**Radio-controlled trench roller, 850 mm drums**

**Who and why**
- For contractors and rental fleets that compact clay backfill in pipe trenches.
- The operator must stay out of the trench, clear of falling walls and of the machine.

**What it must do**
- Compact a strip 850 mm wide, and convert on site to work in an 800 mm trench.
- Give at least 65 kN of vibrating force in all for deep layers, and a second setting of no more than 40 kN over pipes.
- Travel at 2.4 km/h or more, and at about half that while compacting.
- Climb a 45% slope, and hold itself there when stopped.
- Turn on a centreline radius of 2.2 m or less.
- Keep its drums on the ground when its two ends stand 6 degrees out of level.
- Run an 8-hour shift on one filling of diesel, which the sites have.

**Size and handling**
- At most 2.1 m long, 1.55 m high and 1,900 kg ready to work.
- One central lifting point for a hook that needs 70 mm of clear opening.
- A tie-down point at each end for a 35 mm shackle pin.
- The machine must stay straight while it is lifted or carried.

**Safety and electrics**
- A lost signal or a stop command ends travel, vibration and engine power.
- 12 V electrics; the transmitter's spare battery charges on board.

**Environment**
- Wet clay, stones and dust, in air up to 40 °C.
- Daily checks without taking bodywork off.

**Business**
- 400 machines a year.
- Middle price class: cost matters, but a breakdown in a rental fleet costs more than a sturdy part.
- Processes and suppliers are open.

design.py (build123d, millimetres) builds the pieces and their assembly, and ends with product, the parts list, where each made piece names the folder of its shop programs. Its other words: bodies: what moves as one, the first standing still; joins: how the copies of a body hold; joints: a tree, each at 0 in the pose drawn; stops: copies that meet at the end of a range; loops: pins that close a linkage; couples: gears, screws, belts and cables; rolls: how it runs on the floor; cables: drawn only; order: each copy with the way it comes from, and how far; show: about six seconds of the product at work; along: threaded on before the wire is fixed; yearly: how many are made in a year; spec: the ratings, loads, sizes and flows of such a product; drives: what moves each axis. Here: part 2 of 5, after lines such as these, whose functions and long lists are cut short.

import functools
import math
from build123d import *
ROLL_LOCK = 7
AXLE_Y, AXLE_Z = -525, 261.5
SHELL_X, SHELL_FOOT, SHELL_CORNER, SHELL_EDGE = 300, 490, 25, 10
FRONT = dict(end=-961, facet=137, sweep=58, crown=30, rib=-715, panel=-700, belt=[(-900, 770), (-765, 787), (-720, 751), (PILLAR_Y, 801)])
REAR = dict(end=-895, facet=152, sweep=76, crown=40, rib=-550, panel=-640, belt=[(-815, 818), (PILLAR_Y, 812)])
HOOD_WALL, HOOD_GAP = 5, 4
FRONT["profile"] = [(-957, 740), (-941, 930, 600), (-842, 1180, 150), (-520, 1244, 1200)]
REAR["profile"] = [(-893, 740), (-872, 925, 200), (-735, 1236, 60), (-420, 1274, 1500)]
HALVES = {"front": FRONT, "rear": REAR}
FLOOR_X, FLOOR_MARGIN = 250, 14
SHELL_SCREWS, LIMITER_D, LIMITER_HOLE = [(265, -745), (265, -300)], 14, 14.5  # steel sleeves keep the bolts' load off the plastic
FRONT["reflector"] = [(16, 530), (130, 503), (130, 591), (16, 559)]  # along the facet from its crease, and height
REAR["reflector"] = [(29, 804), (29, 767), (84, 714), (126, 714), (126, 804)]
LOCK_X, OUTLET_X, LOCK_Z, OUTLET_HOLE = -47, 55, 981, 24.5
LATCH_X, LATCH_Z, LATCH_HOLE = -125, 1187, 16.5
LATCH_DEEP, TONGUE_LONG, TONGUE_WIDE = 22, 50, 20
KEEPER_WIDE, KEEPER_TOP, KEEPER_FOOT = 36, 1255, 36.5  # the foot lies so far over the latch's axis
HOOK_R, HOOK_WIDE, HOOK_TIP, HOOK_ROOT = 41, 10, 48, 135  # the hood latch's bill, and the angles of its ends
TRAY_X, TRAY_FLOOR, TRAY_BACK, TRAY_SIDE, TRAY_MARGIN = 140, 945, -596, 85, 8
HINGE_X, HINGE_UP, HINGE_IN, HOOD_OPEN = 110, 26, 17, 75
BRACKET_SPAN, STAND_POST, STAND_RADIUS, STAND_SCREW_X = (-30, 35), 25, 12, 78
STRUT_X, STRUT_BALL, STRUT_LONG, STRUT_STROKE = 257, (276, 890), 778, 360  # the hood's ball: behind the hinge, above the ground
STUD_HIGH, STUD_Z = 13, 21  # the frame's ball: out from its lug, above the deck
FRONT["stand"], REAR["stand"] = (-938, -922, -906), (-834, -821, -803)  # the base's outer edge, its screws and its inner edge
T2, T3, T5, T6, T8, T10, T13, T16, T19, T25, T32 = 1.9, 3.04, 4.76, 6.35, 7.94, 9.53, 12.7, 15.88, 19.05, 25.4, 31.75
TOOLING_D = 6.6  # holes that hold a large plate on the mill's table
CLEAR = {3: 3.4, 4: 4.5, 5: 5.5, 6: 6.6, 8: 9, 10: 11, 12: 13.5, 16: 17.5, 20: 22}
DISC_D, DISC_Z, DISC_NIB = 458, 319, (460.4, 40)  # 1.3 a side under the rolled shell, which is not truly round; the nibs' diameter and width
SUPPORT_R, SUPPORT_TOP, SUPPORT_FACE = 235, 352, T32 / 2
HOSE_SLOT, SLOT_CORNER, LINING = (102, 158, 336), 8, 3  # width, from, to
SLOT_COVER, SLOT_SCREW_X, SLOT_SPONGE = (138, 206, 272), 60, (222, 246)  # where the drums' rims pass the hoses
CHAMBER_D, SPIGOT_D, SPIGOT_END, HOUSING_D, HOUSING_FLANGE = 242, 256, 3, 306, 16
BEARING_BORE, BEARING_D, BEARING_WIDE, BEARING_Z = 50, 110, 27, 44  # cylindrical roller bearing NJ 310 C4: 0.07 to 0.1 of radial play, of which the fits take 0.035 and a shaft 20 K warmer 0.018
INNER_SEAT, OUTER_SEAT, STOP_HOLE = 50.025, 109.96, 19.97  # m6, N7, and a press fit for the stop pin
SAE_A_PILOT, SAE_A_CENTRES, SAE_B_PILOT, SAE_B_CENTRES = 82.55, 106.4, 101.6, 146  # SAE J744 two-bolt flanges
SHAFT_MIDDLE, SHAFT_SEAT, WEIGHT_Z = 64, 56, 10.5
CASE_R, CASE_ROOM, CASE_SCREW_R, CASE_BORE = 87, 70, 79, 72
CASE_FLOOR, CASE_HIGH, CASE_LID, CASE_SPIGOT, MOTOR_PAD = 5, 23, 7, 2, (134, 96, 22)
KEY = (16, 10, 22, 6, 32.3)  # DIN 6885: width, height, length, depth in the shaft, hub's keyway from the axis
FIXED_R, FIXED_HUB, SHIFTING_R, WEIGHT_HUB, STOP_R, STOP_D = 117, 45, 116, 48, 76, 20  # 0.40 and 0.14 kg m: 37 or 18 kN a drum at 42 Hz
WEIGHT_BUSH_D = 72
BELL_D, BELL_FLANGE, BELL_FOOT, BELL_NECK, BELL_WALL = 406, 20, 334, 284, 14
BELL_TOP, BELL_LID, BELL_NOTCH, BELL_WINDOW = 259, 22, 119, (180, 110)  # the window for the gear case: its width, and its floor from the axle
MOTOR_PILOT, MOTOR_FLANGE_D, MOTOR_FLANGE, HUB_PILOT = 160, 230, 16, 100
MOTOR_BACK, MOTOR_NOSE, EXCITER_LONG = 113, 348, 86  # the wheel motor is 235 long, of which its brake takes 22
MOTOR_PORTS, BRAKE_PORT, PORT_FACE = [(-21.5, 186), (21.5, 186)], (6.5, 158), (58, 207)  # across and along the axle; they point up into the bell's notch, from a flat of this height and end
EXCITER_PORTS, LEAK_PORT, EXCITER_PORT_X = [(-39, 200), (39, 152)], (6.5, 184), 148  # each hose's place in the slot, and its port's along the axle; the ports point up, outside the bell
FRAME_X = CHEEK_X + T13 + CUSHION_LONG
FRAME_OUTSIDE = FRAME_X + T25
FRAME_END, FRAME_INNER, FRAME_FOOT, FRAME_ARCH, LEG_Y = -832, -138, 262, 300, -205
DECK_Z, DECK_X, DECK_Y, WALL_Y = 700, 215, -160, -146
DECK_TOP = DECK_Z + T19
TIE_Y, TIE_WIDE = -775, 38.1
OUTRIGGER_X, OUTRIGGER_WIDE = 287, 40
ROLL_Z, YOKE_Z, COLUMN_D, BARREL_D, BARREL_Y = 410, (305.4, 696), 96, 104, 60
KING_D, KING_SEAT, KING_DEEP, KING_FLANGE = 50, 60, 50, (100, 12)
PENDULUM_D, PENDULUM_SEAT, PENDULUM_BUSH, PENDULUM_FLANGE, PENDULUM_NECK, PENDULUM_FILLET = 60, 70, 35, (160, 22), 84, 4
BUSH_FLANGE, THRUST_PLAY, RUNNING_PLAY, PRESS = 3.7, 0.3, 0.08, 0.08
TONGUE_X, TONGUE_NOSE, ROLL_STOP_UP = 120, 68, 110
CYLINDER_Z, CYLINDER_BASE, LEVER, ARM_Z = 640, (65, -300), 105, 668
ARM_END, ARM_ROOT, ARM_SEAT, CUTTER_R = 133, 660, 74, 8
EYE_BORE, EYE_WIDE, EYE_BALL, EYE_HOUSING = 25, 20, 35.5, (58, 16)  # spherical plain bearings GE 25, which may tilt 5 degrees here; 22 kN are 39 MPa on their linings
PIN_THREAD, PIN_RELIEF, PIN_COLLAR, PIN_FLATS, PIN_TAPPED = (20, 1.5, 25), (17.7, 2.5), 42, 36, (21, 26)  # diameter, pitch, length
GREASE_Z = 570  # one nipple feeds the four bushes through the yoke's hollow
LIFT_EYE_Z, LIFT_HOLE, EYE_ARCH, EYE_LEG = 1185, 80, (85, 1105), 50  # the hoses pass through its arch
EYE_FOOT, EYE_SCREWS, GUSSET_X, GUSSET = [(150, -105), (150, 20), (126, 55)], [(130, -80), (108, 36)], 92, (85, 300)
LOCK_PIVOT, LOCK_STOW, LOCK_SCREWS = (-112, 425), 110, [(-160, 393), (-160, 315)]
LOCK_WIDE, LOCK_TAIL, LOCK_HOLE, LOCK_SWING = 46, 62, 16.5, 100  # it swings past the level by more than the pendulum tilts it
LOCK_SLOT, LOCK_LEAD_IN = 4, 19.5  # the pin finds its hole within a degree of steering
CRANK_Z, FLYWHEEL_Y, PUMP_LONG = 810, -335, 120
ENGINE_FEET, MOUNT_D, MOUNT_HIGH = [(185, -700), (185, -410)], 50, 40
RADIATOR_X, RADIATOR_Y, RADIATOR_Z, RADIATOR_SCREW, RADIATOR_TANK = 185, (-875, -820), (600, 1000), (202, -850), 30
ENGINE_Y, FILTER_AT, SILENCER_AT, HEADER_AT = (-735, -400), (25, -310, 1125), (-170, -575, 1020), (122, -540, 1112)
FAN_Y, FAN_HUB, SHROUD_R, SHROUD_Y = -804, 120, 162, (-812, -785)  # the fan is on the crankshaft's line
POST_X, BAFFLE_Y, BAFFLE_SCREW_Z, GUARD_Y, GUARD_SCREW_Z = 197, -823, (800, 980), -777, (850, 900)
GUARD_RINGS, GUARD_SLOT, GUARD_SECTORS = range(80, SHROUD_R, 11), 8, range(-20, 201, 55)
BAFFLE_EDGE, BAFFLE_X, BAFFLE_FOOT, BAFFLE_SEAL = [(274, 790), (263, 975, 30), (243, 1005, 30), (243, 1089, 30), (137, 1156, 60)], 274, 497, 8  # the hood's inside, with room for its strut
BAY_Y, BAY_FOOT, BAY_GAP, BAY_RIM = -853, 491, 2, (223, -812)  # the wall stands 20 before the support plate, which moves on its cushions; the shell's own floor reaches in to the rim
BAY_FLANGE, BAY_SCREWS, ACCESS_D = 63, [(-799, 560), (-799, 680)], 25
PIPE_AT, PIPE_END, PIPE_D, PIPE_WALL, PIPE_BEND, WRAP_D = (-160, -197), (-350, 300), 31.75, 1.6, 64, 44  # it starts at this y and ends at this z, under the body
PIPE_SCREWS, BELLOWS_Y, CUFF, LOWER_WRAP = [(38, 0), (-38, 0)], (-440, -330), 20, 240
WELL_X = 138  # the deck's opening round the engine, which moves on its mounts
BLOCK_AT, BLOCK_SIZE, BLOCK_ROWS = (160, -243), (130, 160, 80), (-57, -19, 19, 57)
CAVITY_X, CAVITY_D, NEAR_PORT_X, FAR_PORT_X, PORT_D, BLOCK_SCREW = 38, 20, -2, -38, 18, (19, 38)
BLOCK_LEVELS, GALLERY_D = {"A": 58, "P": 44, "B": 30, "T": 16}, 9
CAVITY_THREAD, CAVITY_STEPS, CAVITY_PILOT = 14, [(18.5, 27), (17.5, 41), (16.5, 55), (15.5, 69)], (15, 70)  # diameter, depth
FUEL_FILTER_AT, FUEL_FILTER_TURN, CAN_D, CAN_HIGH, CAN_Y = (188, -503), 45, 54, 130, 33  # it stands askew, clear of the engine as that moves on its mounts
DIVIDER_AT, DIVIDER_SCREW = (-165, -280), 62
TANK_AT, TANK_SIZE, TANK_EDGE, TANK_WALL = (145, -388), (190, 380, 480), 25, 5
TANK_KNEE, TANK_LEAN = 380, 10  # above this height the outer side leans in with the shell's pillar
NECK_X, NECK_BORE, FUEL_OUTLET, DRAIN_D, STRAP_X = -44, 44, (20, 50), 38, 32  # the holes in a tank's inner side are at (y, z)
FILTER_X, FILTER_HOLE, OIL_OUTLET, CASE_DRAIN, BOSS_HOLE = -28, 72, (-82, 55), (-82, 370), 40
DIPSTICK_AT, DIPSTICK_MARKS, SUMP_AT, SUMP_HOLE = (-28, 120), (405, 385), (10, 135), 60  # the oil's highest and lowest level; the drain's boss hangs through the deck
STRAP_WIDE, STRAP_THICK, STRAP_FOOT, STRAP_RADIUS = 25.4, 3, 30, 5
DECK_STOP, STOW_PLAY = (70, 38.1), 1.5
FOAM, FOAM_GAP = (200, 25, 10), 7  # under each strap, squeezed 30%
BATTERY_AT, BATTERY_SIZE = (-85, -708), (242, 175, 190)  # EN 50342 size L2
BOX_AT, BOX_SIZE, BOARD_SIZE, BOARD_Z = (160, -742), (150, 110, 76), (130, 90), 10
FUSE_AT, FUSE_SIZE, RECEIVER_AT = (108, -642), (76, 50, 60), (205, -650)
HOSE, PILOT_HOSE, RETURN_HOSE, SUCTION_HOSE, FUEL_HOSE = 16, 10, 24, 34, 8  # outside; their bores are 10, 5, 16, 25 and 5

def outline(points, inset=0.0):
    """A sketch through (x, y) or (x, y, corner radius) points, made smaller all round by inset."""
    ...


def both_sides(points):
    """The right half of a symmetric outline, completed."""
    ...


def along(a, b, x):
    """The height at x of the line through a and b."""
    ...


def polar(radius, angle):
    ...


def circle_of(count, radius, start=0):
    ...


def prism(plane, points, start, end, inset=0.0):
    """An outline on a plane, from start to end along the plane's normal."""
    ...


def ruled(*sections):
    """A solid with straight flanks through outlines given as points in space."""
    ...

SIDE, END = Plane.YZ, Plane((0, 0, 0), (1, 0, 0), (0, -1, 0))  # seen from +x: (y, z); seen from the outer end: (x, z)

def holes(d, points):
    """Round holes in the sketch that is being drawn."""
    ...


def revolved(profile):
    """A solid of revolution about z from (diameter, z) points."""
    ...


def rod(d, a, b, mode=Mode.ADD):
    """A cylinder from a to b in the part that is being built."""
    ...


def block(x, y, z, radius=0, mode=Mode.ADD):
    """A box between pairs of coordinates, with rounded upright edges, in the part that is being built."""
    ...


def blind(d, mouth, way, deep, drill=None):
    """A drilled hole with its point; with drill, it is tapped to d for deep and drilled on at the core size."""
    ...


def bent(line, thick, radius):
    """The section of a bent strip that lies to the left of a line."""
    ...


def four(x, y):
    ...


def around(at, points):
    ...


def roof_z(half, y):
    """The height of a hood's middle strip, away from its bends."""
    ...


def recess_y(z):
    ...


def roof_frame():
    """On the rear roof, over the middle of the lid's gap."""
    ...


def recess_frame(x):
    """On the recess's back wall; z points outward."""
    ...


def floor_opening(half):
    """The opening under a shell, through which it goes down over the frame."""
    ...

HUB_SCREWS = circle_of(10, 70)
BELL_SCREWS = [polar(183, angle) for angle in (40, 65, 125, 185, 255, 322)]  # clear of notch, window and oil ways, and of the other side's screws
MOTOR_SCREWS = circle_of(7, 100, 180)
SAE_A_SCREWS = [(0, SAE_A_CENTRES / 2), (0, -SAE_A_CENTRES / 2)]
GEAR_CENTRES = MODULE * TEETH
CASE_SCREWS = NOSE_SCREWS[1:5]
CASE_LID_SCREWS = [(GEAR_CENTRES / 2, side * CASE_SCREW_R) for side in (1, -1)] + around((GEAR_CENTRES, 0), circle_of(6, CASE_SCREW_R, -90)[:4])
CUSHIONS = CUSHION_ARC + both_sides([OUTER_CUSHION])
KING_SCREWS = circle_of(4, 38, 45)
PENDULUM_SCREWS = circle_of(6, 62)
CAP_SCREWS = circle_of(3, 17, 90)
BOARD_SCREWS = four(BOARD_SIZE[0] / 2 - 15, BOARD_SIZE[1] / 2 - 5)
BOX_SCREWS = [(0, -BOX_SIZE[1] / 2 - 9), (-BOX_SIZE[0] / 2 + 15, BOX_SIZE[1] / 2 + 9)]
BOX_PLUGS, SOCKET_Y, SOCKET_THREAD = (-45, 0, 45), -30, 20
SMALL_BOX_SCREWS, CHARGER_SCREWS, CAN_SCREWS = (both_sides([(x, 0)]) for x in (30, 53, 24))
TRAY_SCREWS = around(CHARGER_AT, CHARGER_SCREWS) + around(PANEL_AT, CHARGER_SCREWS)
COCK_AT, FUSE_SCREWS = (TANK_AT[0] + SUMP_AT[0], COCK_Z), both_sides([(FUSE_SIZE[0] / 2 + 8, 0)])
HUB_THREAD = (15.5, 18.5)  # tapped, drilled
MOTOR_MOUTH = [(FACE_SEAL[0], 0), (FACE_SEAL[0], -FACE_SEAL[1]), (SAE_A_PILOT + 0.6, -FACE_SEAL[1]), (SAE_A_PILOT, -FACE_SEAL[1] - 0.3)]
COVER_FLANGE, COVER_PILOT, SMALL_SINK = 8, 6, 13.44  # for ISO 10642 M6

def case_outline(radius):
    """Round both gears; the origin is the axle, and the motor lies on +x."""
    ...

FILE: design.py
def motor_pad(grown=0):
    with BuildSketch(mode=Mode.PRIVATE) as sketch:
        with Locations((GEAR_CENTRES, 0)):
            SlotOverall(*[size + 2 * grown for size in MOTOR_PAD[:2]], rotation=90)
    return sketch.sketch


PAD_SCREWS = around((GEAR_CENTRES, 0), SAE_A_SCREWS)


def make_gear_cover():
    """Its spigot sets the gears' centres; the motor stands on its SAE A pad."""
    high = MOTOR_PAD[2]
    with BuildPart() as cover:
        extrude(case_outline(CASE_R), amount=CASE_LID)
        extrude(case_outline(CASE_ROOM - RUNNING_PLAY / 2), amount=-CASE_SPIGOT)
        extrude(motor_pad(), amount=high)
        add(Pos(GEAR_CENTRES, 0, high) * revolved([(0, 0), *MOTOR_MOUTH, (SAE_A_PILOT, -high - CASE_SPIGOT), (0, -high - CASE_SPIGOT)]), mode=Mode.SUBTRACT)
        with Locations([(x, y, CASE_LID) for x, y in CASE_SCREWS + CASE_LID_SCREWS]):
            CounterSinkHole(CLEAR[6] / 2, SMALL_SINK / 2, CASE_LID, 90)
        for x, y in PAD_SCREWS:
            blind(10, (x, y, high), (0, 0, -1), HUB_THREAD[0], (8.5, HUB_THREAD[1]))
    return cover.part


def make_fixed_weight():
    """It hangs toward +y; the stop pin's ear lies along -x."""
    with BuildPart() as weight:
        with BuildSketch():
            Circle(FIXED_R)
            Rectangle(3 * FIXED_R, FIXED_R, align=(Align.CENTER, Align.MIN), mode=Mode.INTERSECT)
            Circle(FIXED_HUB)
            with Locations((-STOP_R / 2, 0)):
                SlotCenterToCenter(STOP_R, 2.5 * STOP_D)
            holes(SHAFT_SEAT, [(0, 0)])
            holes(STOP_HOLE, [(-STOP_R, 0)])
            Rectangle(KEY[4], KEY[0], align=(Align.MIN, Align.CENTER), mode=Mode.SUBTRACT)
        extrude(amount=T25)
    return weight.part


def make_shifting_weight():
    """Either flank lies against the stop pin: turned one way it adds to the fixed weights, turned the other way it opposes them."""
    with BuildPart() as weight:
        with BuildSketch():
            Circle(SHIFTING_R)
            with Locations((0, STOP_D / 2)):
                Rectangle(3 * FIXED_R, FIXED_R, align=(Align.CENTER, Align.MIN), mode=Mode.INTERSECT)
            Circle(WEIGHT_HUB)
            holes(WEIGHT_BUSH_D, [(0, 0)])
        extrude(amount=T19)
    return weight.part


def bush_profile(pin, seat, long, flange=0, mouth=0.5):
    """A bush from its leading end; a flange lies below z = 0. The bore closes to its size as the bush is pressed in."""
    d, bore = seat + PRESS, pin + PRESS
    return [(d - 1, long), (d, long - 1.5), (d, 0), *([(seat + 16, 0), (seat + 16, -flange)] if flange else []), (bore + 2 * mouth, -flange), (bore, mouth - flange), (bore, long)]


WEIGHT_BUSH = bush_profile(SHAFT_MIDDLE, WEIGHT_BUSH_D, 2 * WEIGHT_Z - 0.4)
KING_BUSH = bush_profile(KING_D, KING_SEAT, KING_DEEP - 5, BUSH_FLANGE)
PENDULUM_BUSH_PROFILE = bush_profile(PENDULUM_D, PENDULUM_SEAT, PENDULUM_BUSH, BUSH_FLANGE, PENDULUM_FILLET)
SPACER_LONG = BEARING_Z - WEIGHT_Z - T25
SPACER = [(69, SPACER_LONG), (69, 0), (BEARING_BORE + 0.2, 0), (BEARING_BORE + 0.2, SPACER_LONG)]


def make_ring(profile):
    with BuildPart() as ring:
        add(revolved(profile))
    return ring.part


BELL_FACE = SUPPORT_FACE + BELL_FLANGE
BELL_OUTSIDE = [(BELL_FOOT, BELL_FACE), (BELL_FOOT, BELL_FACE + 3), (BELL_FOOT - 1, BELL_FACE + 18), (BELL_NECK, BELL_TOP)]
BELL_INSIDE = [(BELL_NECK - 2 * BELL_WALL + 6, BELL_TOP - BELL_LID, 8), (HOUSING_D - 7, BELL_FACE + 12), (HOUSING_D, BELL_FACE + 12)]


def bell_notches():
    """The way of the hoses on +y and the window for the gear case on +x, cast open from foot to top."""
    section = lambda wide, floor, z, grown: [(x, y, z) for x, y in both_sides([(wide / 2 + grown, floor - grown), (wide / 2 + grown, BELL_D)])]
    notch = lambda *size: ruled(section(*size, 0, 0), section(*size, BELL_TOP + 10, 6))
    return [notch(HOSE_SLOT[0], BELL_NOTCH), notch(*BELL_WINDOW).rotate(Axis.Z, -90)]


def make_motor_support():
    with BuildPart() as support:
        add(revolved([(HOUSING_D + 2, SUPPORT_FACE), (BELL_D, SUPPORT_FACE), (BELL_D, BELL_FACE), *BELL_OUTSIDE, (MOTOR_PILOT + 2, BELL_TOP), (MOTOR_PILOT, BELL_TOP - 1),
                      (MOTOR_PILOT, BELL_TOP - BELL_LID), *BELL_INSIDE, (HOUSING_D, SUPPORT_FACE + 1)]))
        add(bell_notches(), mode=Mode.SUBTRACT)
        with Locations([(x, y, BELL_FACE) for x, y in BELL_SCREWS]):
            Hole(CLEAR[16] / 2, BELL_FLANGE)
        with Locations([(x, y, BELL_TOP) for x, y in MOTOR_SCREWS]):
            Hole(12 / 2, BELL_LID)
    return support.part


# ---- Frames


def make_side_plate():
    """x is the machine's y, y its height."""
    with BuildPart() as plate:
        with BuildSketch():
            add(outline([(FRAME_END, DECK_Z), (FRAME_END, 460, 45), (-400, 460), (-320, 474), (-275, 474, 30), (LEG_Y, 440, 30), (LEG_Y, FRAME_FOOT, 30), (FRAME_INNER, FRAME_FOOT, 10), (FRAME_INNER, DECK_Z)]))
            holes(2 * FRAME_ARCH, [(AXLE_Y, AXLE_Z)])
            holes(CLEAR[12], around((AXLE_Y, AXLE_Z), CUSHIONS))
            holes(12, LOCK_SCREWS)
            holes(6, BAY_SCREWS)
        extrude(amount=T25)
    return plate.part


def make_wall(which):
    """The cross wall at the joint: in front it carries the pendulum pin, behind it lets the cylinders through."""
    with BuildPart() as wall:
        with BuildSketch():
            add(outline(both_sides([(FRAME_X, FRAME_FOOT + 4), (FRAME_X, DECK_Z)])))
            if which == "front":
                holes(PENDULUM_D, [(0, ROLL_Z)])
                holes(16, around((0, ROLL_Z), PENDULUM_SCREWS))
                holes(TOOLING_D, both_sides([(150, 310), (150, 620)]))
            else:
                with Locations((-85, CYLINDER_Z - 18), (85, CYLINDER_Z - 18)):
                    RectangleRounded(100, 2 * (ARM_Z - CYLINDER_Z + 18), 12, mode=Mode.SUBTRACT)
                holes(6, around(COCK_AT, CAN_SCREWS))
        extrude(amount=T25)
    return wall.part


def make_tie():
    with BuildPart() as tie:
        Box(2 * FRAME_X, TIE_WIDE, T25, align=(Align.CENTER, Align.MIN, Align.MIN))
    return tie.part


def make_outrigger():
    """Carries the shell; the origin is its screw."""
    root, tip = FRAME_OUTSIDE - SHELL_SCREWS[0][0], OUTRIGGER_X - SHELL_SCREWS[0][0]
    with BuildPart() as arm:
        with BuildSketch():
            add(outline([(root, -OUTRIGGER_WIDE / 2), (tip, -OUTRIGGER_WIDE / 2, 12), (tip, OUTRIGGER_WIDE / 2, 12), (root, OUTRIGGER_WIDE / 2)]))
            holes(10, [(0, 0)])
        extrude(amount=T13)
    return arm.part


def make_deck_stop():
    """Locates a tank or the battery across its strap."""
    with BuildPart() as stop:
        Box(DECK_STOP[0], T6, DECK_STOP[1], align=(Align.CENTER, Align.CENTER, Align.MIN))
    return stop.part


def strap_screws(span):
    return [(way * (span / 2 + STOW_PLAY + STRAP_THICK + STRAP_FOOT - 11), 0) for way in (1, -1)]


TANK_SCREWS = [(way * (TANK_AT[0] + STRAP_X), TANK_AT[1] + y) for way in (1, -1) for y, _ in strap_screws(TANK_SIZE[1])]
BATTERY_SCREWS = around(BATTERY_AT, strap_screws(BATTERY_SIZE[0]))
BLOCK_SCREWS = four(*BLOCK_SCREW)
DIVIDER_SCREWS = both_sides([(DIVIDER_SCREW, 0)])
FUEL_FILTER_PLACE = Pos(*FUEL_FILTER_AT) * Rot(0, 0, FUEL_FILTER_TURN)
FUEL_FILTER_SCREWS = around(FUEL_FILTER_AT, [polar(x, FUEL_FILTER_TURN) for x, _ in CAN_SCREWS])
EARTH_AT = (-232, -640)


def make_front_deck():
    end = FRONT["end"] + FLOOR_MARGIN + 7
    with BuildPart() as deck:
        with BuildSketch():
            add(outline(both_sides([(FRONT["facet"], end, 30), (DECK_X, end + 28, 15), (DECK_X, DECK_Y, 8)])))
            add(outline(both_sides([(FLOOR_X - 2, DECK_Y, 8), (FLOOR_X - 2, -300, 15), (DECK_X - 10, -335)])))  # the ears under the gas strut's lug and the flow divider
            # open from the hinge stand on, so that the grilles' air rises to the whole core
            add(outline(both_sides([(RADIATOR_X + 5, FRONT["stand"][2], 6), (RADIATOR_X + 5, -770, 10), (WELL_X, -740, 10), (WELL_X, FLYWHEEL_Y + 10, 10), (84, FLYWHEEL_Y + 10, 10), (84, -195, 10)])), mode=Mode.SUBTRACT)
            holes(WRAP_D + 4, [PIPE_AT])
            holes(10, both_sides(ENGINE_FEET))
            holes(8, both_sides([RADIATOR_SCREW]) + around(DIVIDER_AT, DIVIDER_SCREWS) + around(PIPE_AT, PIPE_SCREWS))
            holes(6, around(BLOCK_AT, BLOCK_SCREWS) + FUEL_FILTER_SCREWS)
            holes(CLEAR[8], both_sides([(STAND_SCREW_X, FRONT["stand"][1])]))
        extrude(amount=T19)
    return deck.part


def make_rear_deck():
    with BuildPart() as deck:
        with BuildSketch():
            add(outline(both_sides([(DECK_X, FRAME_END - 3, 12), (FLOOR_X - 2, FRAME_END + 48, 20), (FLOOR_X - 2, DECK_Y, 8)])))
            add(outline(both_sides([(45, -575, 15), (45, -345, 15)])), mode=Mode.SUBTRACT)
            holes(SUMP_HOLE, around(TANK_AT, [SUMP_AT]))
            holes(8, [*TANK_SCREWS, *BATTERY_SCREWS, EARTH_AT])
            holes(6, around(BOX_AT, BOX_SCREWS) + around(FUSE_AT, FUSE_SCREWS) + around(RECEIVER_AT, SMALL_BOX_SCREWS))
            holes(CLEAR[8], both_sides([(STAND_SCREW_X, REAR["stand"][1])]))
        extrude(amount=T19)
    return deck.part


# ---- Steering and pendulum joint


def make_tongue(edge, screws=()):
    """Holds a king pin."""
    with BuildPart() as tongue:
        with BuildSketch():
            add(outline(both_sides(edge)))
            holes(KING_D, [(0, 0)])
            holes(12, KING_SCREWS)
            if screws:
                holes(16, screws)
        extrude(amount=T25)
    return tongue.part


def make_upper_tongue():
    """Its ears carry the lifting eye."""
    return make_tongue([(TONGUE_X, DECK_Y), (TONGUE_X, EYE_FOOT[0][1] - 8, 8), *[(*p, 12) for p in EYE_FOOT], (TONGUE_NOSE - 12, TONGUE_NOSE, 45)], both_sides(EYE_SCREWS))


def make_lower_tongue():
    return make_tongue([(TONGUE_X, WALL_Y), (TONGUE_X, WALL_Y + 25, 30), (TONGUE_NOSE, 0, 100), (TONGUE_NOSE - 12, TONGUE_NOSE, 45)])


def make_cylinder_anchor():
    x, y = CYLINDER_BASE
    with BuildPart() as anchor:
        with BuildSketch():
            add(outline(both_sides([(x + 50, WALL_Y - T25), (x + 35, y - 35, 30)])))
            holes(PIN_THREAD[0], both_sides([CYLINDER_BASE]))
        extrude(amount=T25)
    return anchor.part


def make_roll_stop():
    """A fork round the yoke's column, which meets its upper edges at full roll."""
    roll = math.radians(ROLL_LOCK)
    gap = (COLUMN_D / 2 + ROLL_STOP_UP * math.sin(roll)) / math.cos(roll)
    with BuildPart() as stop:
        extrude(outline(both_sides([(TONGUE_X + 8, WALL_Y), (gap + 34, 15, 10), (gap, 15, 5), (gap, -COLUMN_D / 2 - 12, 15)])), amount=T25)
    return stop.part


EYE_SEAT = DECK_Z + T25 + T19


def make_lifting_eye():
    """It stands across the machine, so that it is pulled in its own plane when a tipped roller is righted."""
    high, x, arch = LIFT_EYE_Z - EYE_SEAT, EYE_ARCH[0], EYE_ARCH[1] - EYE_SEAT
    with BuildPart() as eye:
        with BuildSketch():
            add(outline(both_sides([(x, arch, 45), (x, 0), (x + EYE_LEG, 0), (x + EYE_LEG, arch, 120), (50, high + 75, 68)])))
            holes(LIFT_HOLE, [(0, high)])
        extrude(amount=T25)
    return eye.part


def make_eye_foot():
    """Screwed to the upper tongue once the king pin's bore is cut."""
    inner = EYE_ARCH[0] - 13
    with BuildPart() as foot:
        with BuildSketch():
            add(outline([(*p, 12) for p in ((inner, EYE_FOOT[0][1]), *EYE_FOOT, (inner, EYE_FOOT[-1][1]))]))
            holes(CLEAR[16], EYE_SCREWS)
        extrude(amount=T19)
    return foot.part


def make_eye_gusset():
    """Stiffens a leg against a pull along the machine."""
    long, high = GUSSET
    with BuildPart() as gusset:
        extrude(outline([(0, 0), (0, high), (-10, high), (-long, 12), (-long, 0)]), amount=T13)
    return gusset.part


KING_CORE, PENDULUM_CORE, CAP_THREAD = 52, 63, (25, 29)


def yoke_body(stock=0):
    """The cross that steers about z and rolls about y, with stock on its end faces; it leaves the sand along x."""
    low, high = YOKE_Z
    with BuildPart(mode=Mode.PRIVATE) as yoke:
        rod(COLUMN_D, (0, 0, low - stock), (0, 0, high + stock))
        rod(BARREL_D, (0, -BARREL_Y - stock, ROLL_Z), (0, BARREL_Y + stock, ROLL_Z))
        fillet([e for e in yoke.edges() if e.geom_type == GeomType.BSPLINE], 5)
        with BuildPart():
            add(prism(Plane.XY, both_sides([(0, -36), (ARM_END, -26, 22), (ARM_END, 26, 22), (0, 36)]), ARM_ROOT, high + stock))
            add(prism(END, both_sides([(0, ARM_ROOT), (ARM_END + 1, ARM_ROOT + 4), (ARM_END + 1, high + stock)]), -50, 50), mode=Mode.INTERSECT)
    return yoke.part


def arm_seat(side):
    """The edge of the flat that is milled under an arm."""
    return [(side * (ARM_END + 10), ARM_Z), (side * ARM_SEAT, ARM_Z, CUTTER_R), (side * ARM_SEAT, ARM_Z - 30)]


def make_yoke():
    low, high = YOKE_Z
    with BuildPart() as yoke:
        add(yoke_body())
        for side in (1, -1):
            add(prism(END, [*arm_seat(side), (side * (ARM_END + 10), ARM_Z - 30)], -40, 40), mode=Mode.SUBTRACT)
        rod(KING_CORE, (0, 0, low), (0, 0, high), Mode.SUBTRACT)
        rod(KING_SEAT, (0, 0, low), (0, 0, low + KING_DEEP), Mode.SUBTRACT)
        rod(KING_SEAT, (0, 0, high), (0, 0, high - KING_DEEP), Mode.SUBTRACT)
        rod(PENDULUM_SEAT, (0, -BARREL_Y, ROLL_Z), (0, BARREL_Y, ROLL_Z), Mode.SUBTRACT)
        for x in (LEVER, -LEVER):
            rod(PIN_THREAD[0], (x, 0, ARM_Z), (x, 0, high), Mode.SUBTRACT)
        blind(8, (-COLUMN_D / 2, 0, GREASE_Z), (1, 0, 0), 10, (7, 26))
    return yoke.part


KING_LONG = T25 + BUSH_FLANGE + THRUST_PLAY + KING_DEEP - 5
KING_PIN = [(KING_D - RUNNING_PLAY - 2, -KING_LONG), (KING_D - RUNNING_PLAY, 2 - KING_LONG), (KING_D - RUNNING_PLAY, 0), (KING_FLANGE[0], 0), (KING_FLANGE[0], KING_FLANGE[1])]


def make_king_pin():
    with BuildPart() as pin:
        add(revolved([(0, -KING_LONG), *KING_PIN, (0, KING_FLANGE[1])]))
        with Locations([(x, y, KING_FLANGE[1]) for x, y in KING_SCREWS]):
            Hole(CLEAR[12] / 2, KING_FLANGE[1])
    return pin.part


THRUST_Y = BARREL_Y + BUSH_FLANGE + THRUST_PLAY / 2
PENDULUM_END, PENDULUM_PILOT, JOURNAL_D = THRUST_Y - WALL_Y, 15, PENDULUM_D - RUNNING_PLAY
PENDULUM_PIN = [(JOURNAL_D - 2, PENDULUM_END), (JOURNAL_D, PENDULUM_END - 2), (JOURNAL_D, -THRUST_Y - WALL_Y, PENDULUM_FILLET), (PENDULUM_NECK, -THRUST_Y - WALL_Y),
                (PENDULUM_NECK, PENDULUM_FLANGE[1], PENDULUM_FILLET), PENDULUM_FLANGE]
PENDULUM_SPIGOT = [(JOURNAL_D - 2, -PENDULUM_PILOT), (JOURNAL_D, 1 - PENDULUM_PILOT), (JOURNAL_D, 0), (PENDULUM_FLANGE[0], 0)]

def make_pendulum_pin():
    with BuildPart() as pin:
        add(revolved([(0, PENDULUM_END), *PENDULUM_PIN, *PENDULUM_SPIGOT[::-1], (0, -PENDULUM_PILOT)]))
        with Locations([(x, y, PENDULUM_FLANGE[1]) for x, y in PENDULUM_SCREWS]):
            Hole(CLEAR[16] / 2, PENDULUM_FLANGE[1])
        for x, y in CAP_SCREWS:
            blind(12, (x, y, PENDULUM_END), (0, 0, -1), CAP_THREAD[0], (10.2, CAP_THREAD[1]))
    return pin.part


def make_pendulum_cap():
    with BuildPart() as cap:
        with BuildSketch():
            Circle(PENDULUM_NECK / 2)
            holes(CLEAR[12], CAP_SCREWS)
        extrude(amount=T13)
    return cap.part


COLLAR_LONG, EYE_JOURNAL = ARM_Z - CYLINDER_Z - EYE_WIDE / 2, EYE_BORE - 0.02
PIN_END = COLLAR_LONG + EYE_WIDE - 0.3
PIN_NOSE = [(EYE_JOURNAL - 1, PIN_END), (EYE_JOURNAL, PIN_END - 0.5), (EYE_JOURNAL, COLLAR_LONG), (PIN_COLLAR, COLLAR_LONG), (PIN_COLLAR, 0)]


def make_cylinder_pin():
    """Screwed up into yoke or anchor; its collar bears the moment of the cylinder's 22 kN, and the eye's ball is clamped on its nose."""
    (d, _, long), (neck, relief) = PIN_THREAD, PIN_RELIEF
    with BuildPart() as pin:
        add(revolved([(0, PIN_END), *PIN_NOSE, (neck, 0), (neck, -relief), (d, -relief), (d, 1 - long), (d - 2, -long), (0, -long)]))
        with Locations([(x, 0, COLLAR_LONG / 2) for x in (PIN_FLATS, -PIN_FLATS)]):
            Box(PIN_FLATS, PIN_COLLAR, COLLAR_LONG, mode=Mode.SUBTRACT)
        blind(10, (0, 0, PIN_END), (0, 0, -1), PIN_TAPPED[0], (8.5, PIN_TAPPED[1]))
    return pin.part


def make_lock_lug():
    """One on each frame; the lock bar hangs on the rear one and is pinned to the front one for transport."""
    y, z = LOCK_PIVOT
    with BuildPart() as lug:
        with BuildSketch():
            add(outline([(LOCK_SCREWS[0][0] - 24, z + 24, 12), (y + 24, z + 24, 22), (y + 24, z - LOCK_STOW - 24, 22), (LOCK_SCREWS[0][0] - 24, z - LOCK_STOW - 24, 12)]))
            holes(CLEAR[12], LOCK_SCREWS)
            holes(LOCK_HOLE, [LOCK_PIVOT, (y, z - LOCK_STOW)])
        extrude(amount=T13)
        with Locations((y, z, T13)):
            CounterSinkHole(LOCK_HOLE / 2, LOCK_LEAD_IN / 2, counter_sink_angle=90)
    return lug.part


def make_lock_bar():
    """The origin is its pivot. Hanging, its lobe lies on the head of the lug's lower screw; swung across the joint and past the level, its tail lies on the upper one."""
    (y, z), head = LOCK_PIVOT, CAP_HEAD[12][0] / 2
    long, half, lobe = -2 * y, LOCK_WIDE / 2, y - LOCK_SCREWS[1][0] - head
    tail = Vector(y - LOCK_SCREWS[0][0], LOCK_SCREWS[0][1] - z).rotate(Axis.Z, LOCK_SWING).X - head
    with BuildPart() as bar:
        with BuildSketch():
            add(outline([(-half, LOCK_TAIL, 15), (tail, LOCK_TAIL, 4), (tail, 35, 10), (half, 10, 20), (half, 35 - LOCK_STOW, 10), (lobe, 15 - LOCK_STOW, 10), (lobe, -15 - LOCK_STOW, 10),
                         (half, -35 - LOCK_STOW, 10), (half, -long - half - 2, half - 1), (-half, -long - half - 2, half - 1)]))
            holes(LOCK_HOLE, [(0, 0), (0, -LOCK_STOW)])
            with Locations((0, -long)):
                SlotCenterToCenter(LOCK_SLOT, LOCK_HOLE, rotation=90, mode=Mode.SUBTRACT)
        extrude(amount=T13)
    return bar.part


# ---- Hinges, latches and the compartment


def hinge_frame(half):
    """On a hood's hinge axis: y runs down the hood's end face, z points into the hood."""
    (y0, z0), (y1, z1, _) = half["profile"][:2]
    up, rim = Vector(0, y1 - y0, z1 - z0).normalized(), half["belt"][0][1] + HOOD_GAP
    inward = Vector(0, up.Z, -up.Y)
    return Plane(Vector(0, along((z0, y0), (z1, y1), rim), rim) + up * HINGE_UP + inward * (HOOD_WALL + HINGE_IN), (1, 0, 0), inward)


BRACKET_X = HINGE_X + 1.7 + T3  # a washer lies between the ears, with play
BRACKET_EAR = [(-BRACKET_SPAN[1], 0), (-BRACKET_SPAN[0], 0), (-BRACKET_SPAN[0], 18), (8, HINGE_IN + 12, 10), (-8, HINGE_IN + 12, 10), (-BRACKET_SPAN[1], 18)]


def make_channel(half_wide, ear, thick, radius, pivot, screws=()):
    """A bent U with its base on z = 0: ear is the flanges' outline (y, z), pivot their hole."""
    high = max(p[1] for p in ear) + 1
    with BuildPart() as channel:
        add(prism(END, bent([(-half_wide, high), (-half_wide, 0), (half_wide, 0), (half_wide, high)], thick, radius), -1000, 1000))
        add(prism(SIDE, ear, -200, 200), mode=Mode.INTERSECT)
        rod(8.2, (-200, *pivot), (200, *pivot), Mode.SUBTRACT)
        for x, y in screws:
            rod(8, (x, y, 0), (x, y, thick), Mode.SUBTRACT)
    return channel.part


def make_hood_bracket():
    return make_channel(BRACKET_X, BRACKET_EAR, T3, T3, (0, HINGE_IN))


def stand_pivot(half):
    axis = hinge_frame(half).origin
    return axis.Y, axis.Z - DECK_TOP


def stand_ear(half):
    """A swan neck: the hood's rim swings in under the pivot, and its bracket's heel stays 5 degrees short of the post when it is open."""
    y, z = stand_pivot(half)
    heel = hinge_frame(half).from_local_coords((0, -BRACKET_SPAN[0], T3 - HINGE_IN)) - hinge_frame(half).origin
    post = y + heel.rotate(Axis.X, HOOD_OPEN + 5).Y
    edge, inner = min(half["stand"][0], post), half["stand"][2]
    back = max(post + STAND_POST, inner)
    foot = [(edge, 0), *([(edge, 38), (post, 41, 4)] if edge < post - 5 else [])]
    return [*foot, (post if foot[1:] else edge, z - 10, 3), (y - 10, z - 10, 9), (y - 10, z + 10, 9), (back, z + 10, 20), *([(back, 37, 10), (inner, 23)] if inner < back else []), (inner, 0)]


def make_hinge_stand(which):
    half = HALVES[which]
    return make_channel(HINGE_X, stand_ear(half), T10, STAND_RADIUS, stand_pivot(half), both_sides([(STAND_SCREW_X, half["stand"][1])]))


def strut_ends(half):
    """The gas strut's ball on the frame and on the shut hood; it is at full length when the hood is open."""
    axis = hinge_frame(half).origin
    upper = Vector(STRUT_X, axis.Y + STRUT_BALL[0], STRUT_BALL[1])
    lifted, z = axis + (upper - axis).rotate(Axis.X, HOOD_OPEN), DECK_TOP + STUD_Z
    return Vector(STRUT_X, lifted.Y + math.sqrt(STRUT_LONG**2 - (lifted.Z - z) ** 2), z), upper


def make_strut_lug():
    """x is the machine's y; the origin is on the deck, under the ball stud."""
    with BuildPart() as lug:
        with BuildSketch():
            add(outline([(-36, 0), (0, 0), (14, STUD_Z - 6, 5), (14, STUD_Z + 14, 12), (-16, STUD_Z + 14, 12)]))
            holes(8, [(0, STUD_Z)])
        extrude(amount=T10)
    return lug.part


LID_SLOPE = math.degrees(math.atan2(REAR["profile"][2][0] - REAR["profile"][1][0], REAR["profile"][2][1] - REAR["profile"][1][1]))
KEEPER_LONG = KEEPER_TOP - LATCH_Z - KEEPER_FOOT + T3
KEEPER_LINE = [(0, 0), (KEEPER_LONG, 0), (KEEPER_LONG, 28)]
LID_KEEPER_LEG = 76
LID_KEEPER_LINE = [(0, 0), (LID_KEEPER_LEG, 0), *around((LID_KEEPER_LEG, 0), [polar(62, LID_SLOPE - math.degrees(math.atan(1 / 20)))])]


def make_keeper(line):
    with BuildPart() as keeper:
        add(prism(END, bent(line, T3, T3), -KEEPER_WIDE / 2, KEEPER_WIDE / 2))
    return keeper.part


def make_latch_tongue():
    with BuildPart() as tongue:
        with BuildSketch():
            add(outline([(-TONGUE_WIDE / 2, -TONGUE_WIDE / 2, 9), (TONGUE_LONG, -TONGUE_WIDE / 2, 4), (TONGUE_LONG, TONGUE_WIDE / 2, 4), (-TONGUE_WIDE / 2, TONGUE_WIDE / 2, 9)]))
            Rectangle(8.2, 8.2, mode=Mode.SUBTRACT)
        extrude(amount=T3)
    return tongue.part


def make_latch_hook():
    """Its bill is an arc about the axis, so that a pull on the hood does not turn it back."""
    middle = HOOK_R + HOOK_WIDE / 2
    with BuildPart() as hook:
        with BuildSketch():
            Circle(TONGUE_WIDE / 2)
            SlotArc(Edge.make_three_point_arc(*[polar(middle, angle) for angle in (HOOK_TIP, 90, HOOK_ROOT)]), HOOK_WIDE)
            with Locations(polar(middle / 2, HOOK_ROOT)):
                Rectangle(middle, HOOK_WIDE + 4, rotation=HOOK_ROOT)
            with Locations(polar(middle, HOOK_ROOT)):
                Circle(HOOK_WIDE / 2 + 2)
            Rectangle(8.2, 8.2, mode=Mode.SUBTRACT)
        extrude(amount=T3)
    return hook.part


TRAY_PLACE = Pos(0, 0, TRAY_FLOOR) * Rot(0, 0, 90)


def tray_line():
    """The tray's outside, from the recess's wall over the floor and up to the roof: x is the machine's y, the floor is at 0."""
    inside = lambda z: recess_y(z) + HOOD_WALL * math.hypot(1, 1 / 20)
    under = lambda y: roof_z(REAR, y) - (HOOD_WALL + T2) / roof_frame().z_dir.Z - TRAY_FLOOR
    top = LOCK_Z + 20
    return [(inside(top), top - TRAY_FLOOR), (inside(TRAY_FLOOR), 0), (TRAY_BACK, 0), (TRAY_BACK, under(TRAY_BACK)), (TRAY_BACK + 35, under(TRAY_BACK + 35))]


def make_tray():
    line = tray_line()
    with BuildPart() as tray:
        add(prism(END, bent(line, T2, T2), -TRAY_X, TRAY_X))
        sides = [(-TRAY_X - 2 * T2 - 2, TRAY_SIDE), (-TRAY_X - 2 * T2 - 2, 0), (TRAY_X + 2 * T2 + 2, 0), (TRAY_X + 2 * T2 + 2, TRAY_SIDE)]
        add(prism(SIDE, bent(sides, T2, T2), line[1][0] + TRAY_MARGIN, line[2][0] - TRAY_MARGIN))
        for x, d in ((LOCK_X, LATCH_HOLE), (OUTLET_X, OUTLET_HOLE)):
            with Locations(TRAY_PLACE.inverse() * recess_frame(x).location):
                Cylinder(d / 2, 30, mode=Mode.SUBTRACT)
        with Locations([(y, -x, T2) for x, y in TRAY_SCREWS]):
            Hole(CLEAR[6] / 2, T2)
    return tray.part


# ---- Cooling air and exhaust

BAFFLE_SCREWS, GUARD_SCREWS = (both_sides([(POST_X, z) for z in heights]) for heights in (BAFFLE_SCREW_Z, GUARD_SCREW_Z))


def make_air_baffle():
    """With the bay's floor it shuts the bay round the radiator, so that the fan draws through the grilles; x and y are the machine's x and z."""
    (x, z), side = BAFFLE_EDGE[0], FRAME_OUTSIDE + 3
    with BuildPart() as baffle:
        with BuildSketch():
            add(outline(both_sides([(x, z - 2 * BAFFLE_SEAL), *BAFFLE_EDGE[1:]]), BAFFLE_SEAL))
            add(outline(both_sides([(BAFFLE_X, BAFFLE_FOOT, 8), (BAFFLE_X, z - 4, 4)])))
            add(outline(both_sides([(side, BAFFLE_FOOT - 1), (side, DECK_TOP + 3, 2), (RADIATOR_X + 1, DECK_TOP + 3, 4), (RADIATOR_X + 1, RADIATOR_Z[1] + 2, 2)])), mode=Mode.SUBTRACT)
            holes(CLEAR[6], BAFFLE_SCREWS)
        extrude(amount=T2)
    return baffle.part


BAY_FACE, BAY_RADIUS = END.offset(-BAY_Y).location * Pos(0, BAY_FOOT), T2
BAY_HEEL, BAY_NECK = BAY_RADIUS + T2, FRAME_OUTSIDE - BAY_RADIUS - 3  # where the floor's bend ends, and half its width
BAY_SIDES = (BAY_HEEL + 4, DECK_Z - BAY_GAP - BAY_FOOT)
ACCESS_HOLES = both_sides([(STAND_SCREW_X, FRONT["stand"][1])])  # under the hood hinge's bolts


def bay_wall():
    """The wall's outline: it rises round the radiator's tanks, and up to its core."""
    tank, core, low = RADIATOR_X + BAY_GAP, RADIATOR_X - RADIATOR_TANK - BAY_GAP, RADIATOR_Z[0] - BAY_GAP - BAY_FOOT
    return both_sides([(BAY_NECK, -SHELL_X), (BAY_NECK, BAY_SIDES[0]), (SHELL_X, BAY_SIDES[0]), (SHELL_X, BAY_SIDES[1]), (tank, BAY_SIDES[1]), (tank, low, 2), (core, low, 2), (core, low + 5, 2)])


def bay_plan():
    """The floor before its bend, inside the shell's opening: x across, y forward from the wall's back."""
    opening = [(x, BAY_Y - y, radius) for x, y, radius in floor_opening(FRONT)[:2]]
    root = BAY_HEEL + 3 - BAY_GAP
    with BuildSketch(mode=Mode.PRIVATE) as plan:
        add(outline(both_sides([*opening, (BAY_RIM[0], root)]), BAY_GAP))
        add(outline(both_sides([(BAY_NECK, BAY_HEEL), (BAY_NECK, BAY_HEEL + 10)])))
        holes(ACCESS_D, [(x, BAY_Y - y) for x, y in ACCESS_HOLES])
    return plan.sketch


def make_bay_floor():
    """Shuts the bay under the radiator and over the drum. Its wall lies on z = 0, with y up and z toward the nose; its flanges clasp the side plates."""
    x, high = FRAME_OUTSIDE, BAY_SIDES[1]
    with BuildPart() as floor:
        add(prism(END, bent([(-x, -BAY_FLANGE), (-x, 0), (x, 0), (x, -BAY_FLANGE)], T2, BAY_RADIUS), -high, -BAY_HEEL))
        add(prism(Plane.XY, bay_wall(), -BAY_FLANGE, T2), mode=Mode.INTERSECT)
        add(prism(SIDE, bent([(0, BAY_HEEL + 1), (0, 0), (BAY_HEEL + 1, 0)], T2, BAY_RADIUS), -BAY_NECK, BAY_NECK))
        extrude(END * bay_plan(), amount=-T2)
        for y, z in BAY_SCREWS:
            rod(CLEAR[6], *[(side * SHELL_X, z - BAY_FOOT, BAY_Y - y) for side in (1, -1)], Mode.SUBTRACT)
    return floor.part


def make_fan_guard():
    """The origin is the fan's axis; it comes down over the hub."""
    hub, foot = FAN_HUB / 2 + 10, DECK_TOP + 5 - CRANK_Z
    with BuildPart() as guard:
        with BuildSketch():
            Circle(SHROUD_R + 4)
            add(outline(both_sides([(POST_X + 10, z + out - CRANK_Z, 8) for z, out in zip(GUARD_SCREW_Z, (-12, 12))])))
            holes(2 * hub, [(0, 0)])
            add(outline(both_sides([(hub, 0), (hub, foot), (POST_X, foot), (POST_X, -POST_X)])), mode=Mode.SUBTRACT)
            for radius in GUARD_RINGS:
                web = math.degrees((GUARD_SLOT / 2 + 2.5) / radius)
                for a, b in zip(GUARD_SECTORS, GUARD_SECTORS[1:]):
                    SlotArc(Edge.make_three_point_arc(*[polar(radius, angle) for angle in (a + web, (a + b) / 2, b - web)]), GUARD_SLOT, mode=Mode.SUBTRACT)
            holes(CLEAR[6], around((0, -CRANK_Z), GUARD_SCREWS))
        extrude(amount=T2)
    return guard.part


def pipe_length(outside, bore, start, end):
    """A length of the tail pipe's way, from this y round the bend to this z."""
    (x, y), z = PIPE_AT, SILENCER_AT[2]
    with BuildPart(mode=Mode.PRIVATE) as length:
        with BuildLine() as line:
            FilletPolyline((x, start, z), (x, y, z), (x, y, end), radius=PIPE_BEND)
        with BuildSketch(Plane((x, start, z), z_dir=(0, 1, 0))):
            Circle(outside / 2)
            Circle(bore / 2, mode=Mode.SUBTRACT)
        sweep(path=line.wire())
    return length.part


def make_tail_pipe():
    """It stands on the deck, and blows down between the drum and the joint, 190 below the shell."""
    with BuildPart() as pipe:
        add(pipe_length(PIPE_D, PIPE_D - 2 * PIPE_WALL, *PIPE_END))
    return pipe.part


def make_pipe_flange():
    with BuildPart() as flange:
        with BuildSketch():
            RectangleRounded(2 * PIPE_SCREWS[0][0] + 24, WRAP_D + 12, 12)
            holes(PIPE_D + 0.4, [(0, 0)])
            holes(CLEAR[8], PIPE_SCREWS)
        extrude(amount=T5)
    return flange.part


# ---- Tanks, straps, valve block and board


def tank_body(wall=0):
    """30 litres; its -x side faces the other tank."""
    wide, long, high = TANK_SIZE
    with BuildPart(mode=Mode.PRIVATE) as tank:
        section = [(-wide / 2, 0), (wide / 2, 0), (wide / 2, TANK_KNEE), (wide / 2 - TANK_LEAN, high), (-wide / 2, high)]
        add(prism(END, section, wall - long / 2, long / 2 - wall, wall))
        fillet(tank.edges(), TANK_EDGE - wall)
    return tank.part


# Each tank's holes: in its top, its inner side and its floor, as (place, diameter)
FUEL_HOLES = [((NECK_X, 0), NECK_BORE)], [(FUEL_OUTLET, DRAIN_D)], []
OIL_HOLES = [((FILTER_X, 0), FILTER_HOLE), (DIPSTICK_AT, BOSS_HOLE)], [(OIL_OUTLET, BOSS_HOLE), (CASE_DRAIN, BOSS_HOLE)], [(SUMP_AT, BOSS_HOLE)]


def tank_side(y, z):
    """On a tank's inner side; z points outward and y up."""
    return Plane((-TANK_SIZE[0] / 2, y, z), (0, -1, 0), (-1, 0, 0))


def make_tank(necks, ports, sumps):
    with BuildPart() as tank:
        add(tank_body())
        add(tank_body(TANK_WALL), mode=Mode.SUBTRACT)
        for mouth, d in [*[((*place, TANK_SIZE[2]), d) for place, d in necks], *[(tank_side(*place), d) for place, d in ports], *sumps]:
            with Locations(mouth):
                Cylinder(d / 2, 4 * TANK_WALL, mode=Mode.SUBTRACT)
    return tank.part


def strap_line(span, high):
    x, top = span / 2 + STOW_PLAY, high + FOAM_GAP
    return [(-x - STRAP_THICK - STRAP_FOOT, 0), (-x, 0), (-x, top), (x, top), (x, 0), (x + STRAP_THICK + STRAP_FOOT, 0)]


def make_strap(span, high):
    with BuildPart() as strap:
        add(prism(END, bent(strap_line(span, high), STRAP_THICK, STRAP_RADIUS), -STRAP_WIDE / 2, STRAP_WIDE / 2))
        with Locations([(x, y, STRAP_THICK) for x, y in strap_screws(span)]):
            Hole(CLEAR[8] / 2, STRAP_THICK)
    return strap.part


# Rows of the valve block: vibration valve and its relief, steering relief and its valve. Each pair has its own pump and its own half of the gallery P; T runs through all four.
# In each row the far port is the deeper one, so that its cross drilling passes under the near port.
BLOCK_PORTS = [(x, y, level) for y, levels in zip(BLOCK_ROWS, ("AB", " P", "PT", "AB")) for x, level in zip((NEAR_PORT_X, FAR_PORT_X), levels) if level != " "]
VIBRATION_A, VIBRATION_B, VIBRATION_P, STEERING_P, RETURN_T, STEERING_A, STEERING_B = BLOCK_PORTS
PORT_DEEP, PLUG_D, PLUG_DEEP = 16, 10, 9
GALLERY_MOUTHS = [[Plane((BLOCK_SIZE[0] / 2, y, BLOCK_LEVELS[level]), z_dir=(1, 0, 0)) for _, y, level in BLOCK_PORTS],
                  *[[Plane((CAVITY_X, side * BLOCK_SIZE[1] / 2, BLOCK_LEVELS[level]), z_dir=(0, side, 0)) for level in "PT"] for side in (1, -1)]]


def cavity_profile(thread, play=0):
    """A cartridge's thread and sealing steps, from the block's face down."""
    steps = [(CAVITY_D, thread), *[(d - play, deep - 5 * play) for d, deep in CAVITY_STEPS]]
    return [(d, -z) for (d, deep), top in zip(steps, [0, *[deep for _, deep in steps]]) for z in (top, deep)]


def make_valve_block():
    """Stepped four-way cavities M20 x 1.5 and ports M18 x 1.5 (ISO 9974); plugs M10 x 1 shut the cross drillings."""
    (wide, long, high), (pilot, deep) = BLOCK_SIZE, CAVITY_PILOT
    with BuildPart() as valve:
        Box(wide, long, high, align=(Align.CENTER, Align.CENTER, Align.MIN))
        for y in BLOCK_ROWS:
            blind(pilot, (CAVITY_X, y, high), (0, 0, -1), deep)
            add(Pos(CAVITY_X, y, high) * revolved([(0, 0), *cavity_profile(CAVITY_THREAD), (0, -CAVITY_STEPS[-1][1])]), mode=Mode.SUBTRACT)
        for x, y, level in BLOCK_PORTS:
            blind(PORT_D, (x, y, high), (0, 0, -1), PORT_DEEP, (PORT_D - 1.5, high - BLOCK_LEVELS[level] - 2))
            blind(GALLERY_D, (wide / 2, y, BLOCK_LEVELS[level]), (-1, 0, 0), wide / 2 - x)
        rod(GALLERY_D, (CAVITY_X, -long / 2, BLOCK_LEVELS["T"]), (CAVITY_X, long / 2, BLOCK_LEVELS["T"]), Mode.SUBTRACT)
        for side in (1, -1):
            blind(GALLERY_D, (CAVITY_X, side * long / 2, BLOCK_LEVELS["P"]), (0, -side, 0), long / 2 - BLOCK_ROWS[2])
        for mouth in sum(GALLERY_MOUTHS, []):
            rod(PLUG_D, mouth.origin, mouth.offset(-PLUG_DEEP).origin, Mode.SUBTRACT)
        with Locations([(x, y, high) for x, y in BLOCK_SCREWS]):
            Hole(CLEAR[6] / 2)
    return valve.part


def make_controller_board():
    with BuildPart() as board:
        with BuildSketch():
            RectangleRounded(*BOARD_SIZE, 3)
            holes(3.2, BOARD_SCREWS)
        extrude(amount=1.6)
    return board.part


# ---- Standard parts

ACROSS_FLATS = {5: 8, 6: 10, 8: 13, 10: 16, 12: 18, 16: 24}
HEX_HEAD = {6: 4, 8: 5.3, 10: 6.4, 12: 7.5, 16: 10}
CAP_HEAD = {4: (7, 3), 6: (10, 5), 8: (13, 6), 10: (16, 8), 12: (18, 10), 16: (24, 14)}  # diameter, key
LOCK_NUT = {6: (5.2, 7), 8: (6.8, 9.2), 12: (10.8, 14.4), 16: (14.8, 19.6)}
WASHER = {8: (8.4, 16, 1.6), 10: (10.5, 20, 2), 16: (17, 30, 3)}
END_WASHER = (6.6, 22, 2)


def hexagon(flats, low, high, at=(0, 0), mode=Mode.ADD):
    """A hexagonal prism in the part that is being built."""
    add(prism(Plane.XY, around(at, circle_of(6, flats / math.sqrt(3))), low, high), mode=mode)


def shank(d, long):
    return [(0, -long), (d - 1.2, -long), (d, 0.6 - long)]


def make_bolt(d, long):
    with BuildPart() as bolt:
        add(revolved([*shank(d, long), (d, 0), (0, 0)]))
        hexagon(ACROSS_FLATS[d], 0, HEX_HEAD[d])
    return bolt.part


def make_cap_screw(d, long):
    head, key = CAP_HEAD[d]
    with BuildPart() as screw:
        add(revolved([*shank(d, long), (d, 0), (head, 0), (head, 0.9 * d), (0.88 * head, d), (0, d)]))
        hexagon(key, 0.45 * d, d, mode=Mode.SUBTRACT)
    return screw.part


def make_countersunk_screw(d, long, head, key):
    with BuildPart() as screw:
        add(revolved([*shank(d, long), (d, (d - head) / 2), (head, 0), (0, 0)]))
        hexagon(key, -0.44 * d, 0, mode=Mode.SUBTRACT)
    return screw.part


def make_round_head_screw(d, long, head, high):
    with BuildPart() as screw:
        add(revolved([*shank(d, long), (d, 0), (head, 0), (head, 0.3 * high), (head / 2, high), (0, high)]))
        hexagon(0.6 * d, 0.4 * high, high, mode=Mode.SUBTRACT)
    return screw.part


def make_nut(d, flats, high, collar=0):
    with BuildPart() as nut:
        hexagon(flats, 0, high)
        if collar:
            add(revolved([(0, high), (0.94 * flats, high), (0.8 * flats, collar), (0, collar)]))
        rod(d, (0, 0, 0), (0, 0, max(high, collar)), Mode.SUBTRACT)
    return nut.part


def make_lock_nut(d):
    return make_nut(d, ACROSS_FLATS[d], *LOCK_NUT[d])


def make_washer(d):
    return make_plain_ring(*WASHER[d])


def make_dowel():
    return make_ring([(0, 0), (STOP_D - 2, 0), (STOP_D, 2), (STOP_D, 68), (STOP_D - 2, 70), (0, 70)])


def make_key(wide, high, long):
    with BuildPart() as key:
        with BuildSketch(Plane.YZ):
            SlotOverall(long, wide, rotation=90)
        extrude(amount=high)
    return key.part


def make_case_seal():
    """An O-ring, as it lies round the gear cover's spigot."""
    with BuildPart() as ring:
        path = case_outline(CASE_ROOM + 1.25).face().outer_wire()
        with BuildSketch(Plane(path @ 0, z_dir=path % 0)):
            Circle(1)
        sweep(path=path)
    return ring.part


def make_o_ring(bore, cord):
    with BuildPart() as ring:
        Torus((bore + cord) / 2, cord / 2)
    return ring.part


def make_plain_ring(bore, outside, thick):
    return make_ring([(bore, 0), (outside, 0), (outside, thick), (bore, thick)])


def make_taper_plug(d, long):
    with BuildPart() as plug:
        add(revolved([*shank(d, long), (d, 0), (0, 0)]))
        hexagon(d / 2, -long / 2, 0, mode=Mode.SUBTRACT)
    return plug.part


def make_lock_pin():
    """Its two balls, behind the lug, are not drawn"""
    return make_ring([(0, -38), (13, -38), (15.95, -36), (15.95, 0), (30, 0), (30, 5), (18, 7), (18, 20), (34, 22), (34, 28, 3), (0, 28)])


SOCKET_IN, PLUG_HIGH, HEADER_HIGH = 10, 45, 12.8  # the socket under the lid's face, the cable's plug on it, and a header on the board, which is 23 high with its plug


def make_socket():
    """A sealed socket with the cable's keyed plug in it."""
    with BuildPart() as socket:
        add(revolved([(0, -SOCKET_IN), (SOCKET_THREAD, -SOCKET_IN), (SOCKET_THREAD, 0), (23, 0), (23, 10), (26, 10), (26, 30), (18, PLUG_HIGH), (0, PLUG_HIGH)]))
        hexagon(25, 0, 4)
    return socket.part


RACEWAY, RIB_D, RIB_WIDE = 65, 71.2, 5  # the inner ring has one rib, which faces the weights; the rollers stay in the outer ring
INNER_RING = [(BEARING_BORE, 0), (RIB_D, 0), (RIB_D, RIB_WIDE), (RACEWAY, RIB_WIDE), (RACEWAY, BEARING_WIDE - 2), (RACEWAY - 1, BEARING_WIDE), (BEARING_BORE, BEARING_WIDE)]
OUTER_RING = [(RIB_D + 4, 0), (BEARING_D, 0), (BEARING_D, BEARING_WIDE), (RACEWAY + 0.08, BEARING_WIDE), (RACEWAY + 0.08, RIB_WIDE), (RIB_D + 4, RIB_WIDE)]


# ---- Bought units in the drums

FLANGE_FACE, HUB_BACK, NIPPLE = BELL_TOP + MOTOR_FLANGE, DISC_Z - 22, 8
SAE_A_FLANGE, EXCITER_BODY, GEAR_D, GEAR_Z = 12, (44, 40), 36, (22, 62)


def make_slot_lining():
    wide, low, high = HOSE_SLOT
    with BuildPart() as lining:
        with BuildSketch():
            with Locations((0, (low + high) / 2)):
                RectangleRounded(wide, high - low, SLOT_CORNER)
                RectangleRounded(wide - 2 * LINING, high - low - 2 * LINING, SLOT_CORNER - LINING, mode=Mode.SUBTRACT)
        extrude(amount=T32)
    return lining.part


def make_slot_sponge():
    """As it lies, pressed round the hoses: it keeps them off the cover and the soil out of the drum."""
    wide = HOSE_SLOT[0] / 2 - LINING
    with BuildPart() as sponge:
        block((-wide, wide), SLOT_SPONGE, (0, SUPPORT_FACE))
        for u, d in [(-BRAKE_PORT[0], PILOT_HOSE), (LEAK_PORT[0], PILOT_HOSE), *[(u, HOSE) for u, _ in MOTOR_PORTS + EXCITER_PORTS]]:
            rod(d + 0.4, (u, SLOT_SPONGE[0], 0), (u, SLOT_SPONGE[1], 0), Mode.SUBTRACT)
    return sponge.part


def make_wheel_motor():
    pilot, back, (flat, end) = MOTOR_PILOT - RUNNING_PLAY, MOTOR_BACK, PORT_FACE
    with BuildPart() as motor:
        add(revolved([(0, back), (pilot - 4, back), (pilot - 4, BELL_TOP - 14), (pilot, BELL_TOP - 12), (pilot, BELL_TOP), (MOTOR_FLANGE_D, BELL_TOP), (MOTOR_FLANGE_D, FLANGE_FACE),
                      (170, FLANGE_FACE), (170, HUB_BACK - 0.2), (90.1, HUB_BACK - 0.2), (90.1, BELL_TOP), (0, BELL_TOP)]))
        with Locations([(x, y, FLANGE_FACE) for x, y in MOTOR_SCREWS]):
            Hole(CLEAR[12] / 2, MOTOR_FLANGE)
        block((-pilot, pilot), (flat, pilot), (0, end), mode=Mode.SUBTRACT)
        for (u, z), flats in [*[(port, 19) for port in MOTOR_PORTS], (BRAKE_PORT, 14)]:
            add(prism(END, around((u, z), circle_of(6, flats / math.sqrt(3))), -flat - NIPPLE, -flat))
    return motor.part


def make_wheel_hub():
    pilot = HUB_PILOT - RUNNING_PLAY
    with BuildPart() as hub:
        add(revolved([(0, BELL_TOP + 0.2), (90, BELL_TOP + 0.2), (90, HUB_BACK), (176, HUB_BACK), (176, DISC_Z), (pilot, DISC_Z), (pilot, MOTOR_NOSE - 1), (pilot - 2, MOTOR_NOSE), (0, MOTOR_NOSE)]))
        with Locations([(x, y, DISC_Z) for x, y in HUB_SCREWS]):
            Hole(16 / 2, DISC_Z - HUB_BACK)
    return hub.part


def two_bolt_flange(centres, middle, screw, low, high):
    """An SAE J744 flange across x, in the part that is being built."""
    with BuildSketch(mode=Mode.PRIVATE) as flange:
        Circle(middle / 2)
        SlotCenterToCenter(centres, 2.4 * screw)
        holes(CLEAR[screw], [(centres / 2, 0), (-centres / 2, 0)])
    add(Solid.extrude(Pos(0, 0, low) * flange.face(), (0, 0, high - low)))


def gear_unit(long):
    """A gear pump or motor that stands on its SAE A face."""
    with BuildPart(mode=Mode.PRIVATE) as unit:
        rod(SAE_A_PILOT - RUNNING_PLAY, (0, 0, -COVER_PILOT), (0, 0, 0))
        two_bolt_flange(SAE_A_CENTRES, 96, 10, 0, SAE_A_FLANGE)
        block(*[(-half, half) for half in EXCITER_BODY], (SAE_A_FLANGE, long), 7)
    return unit.part
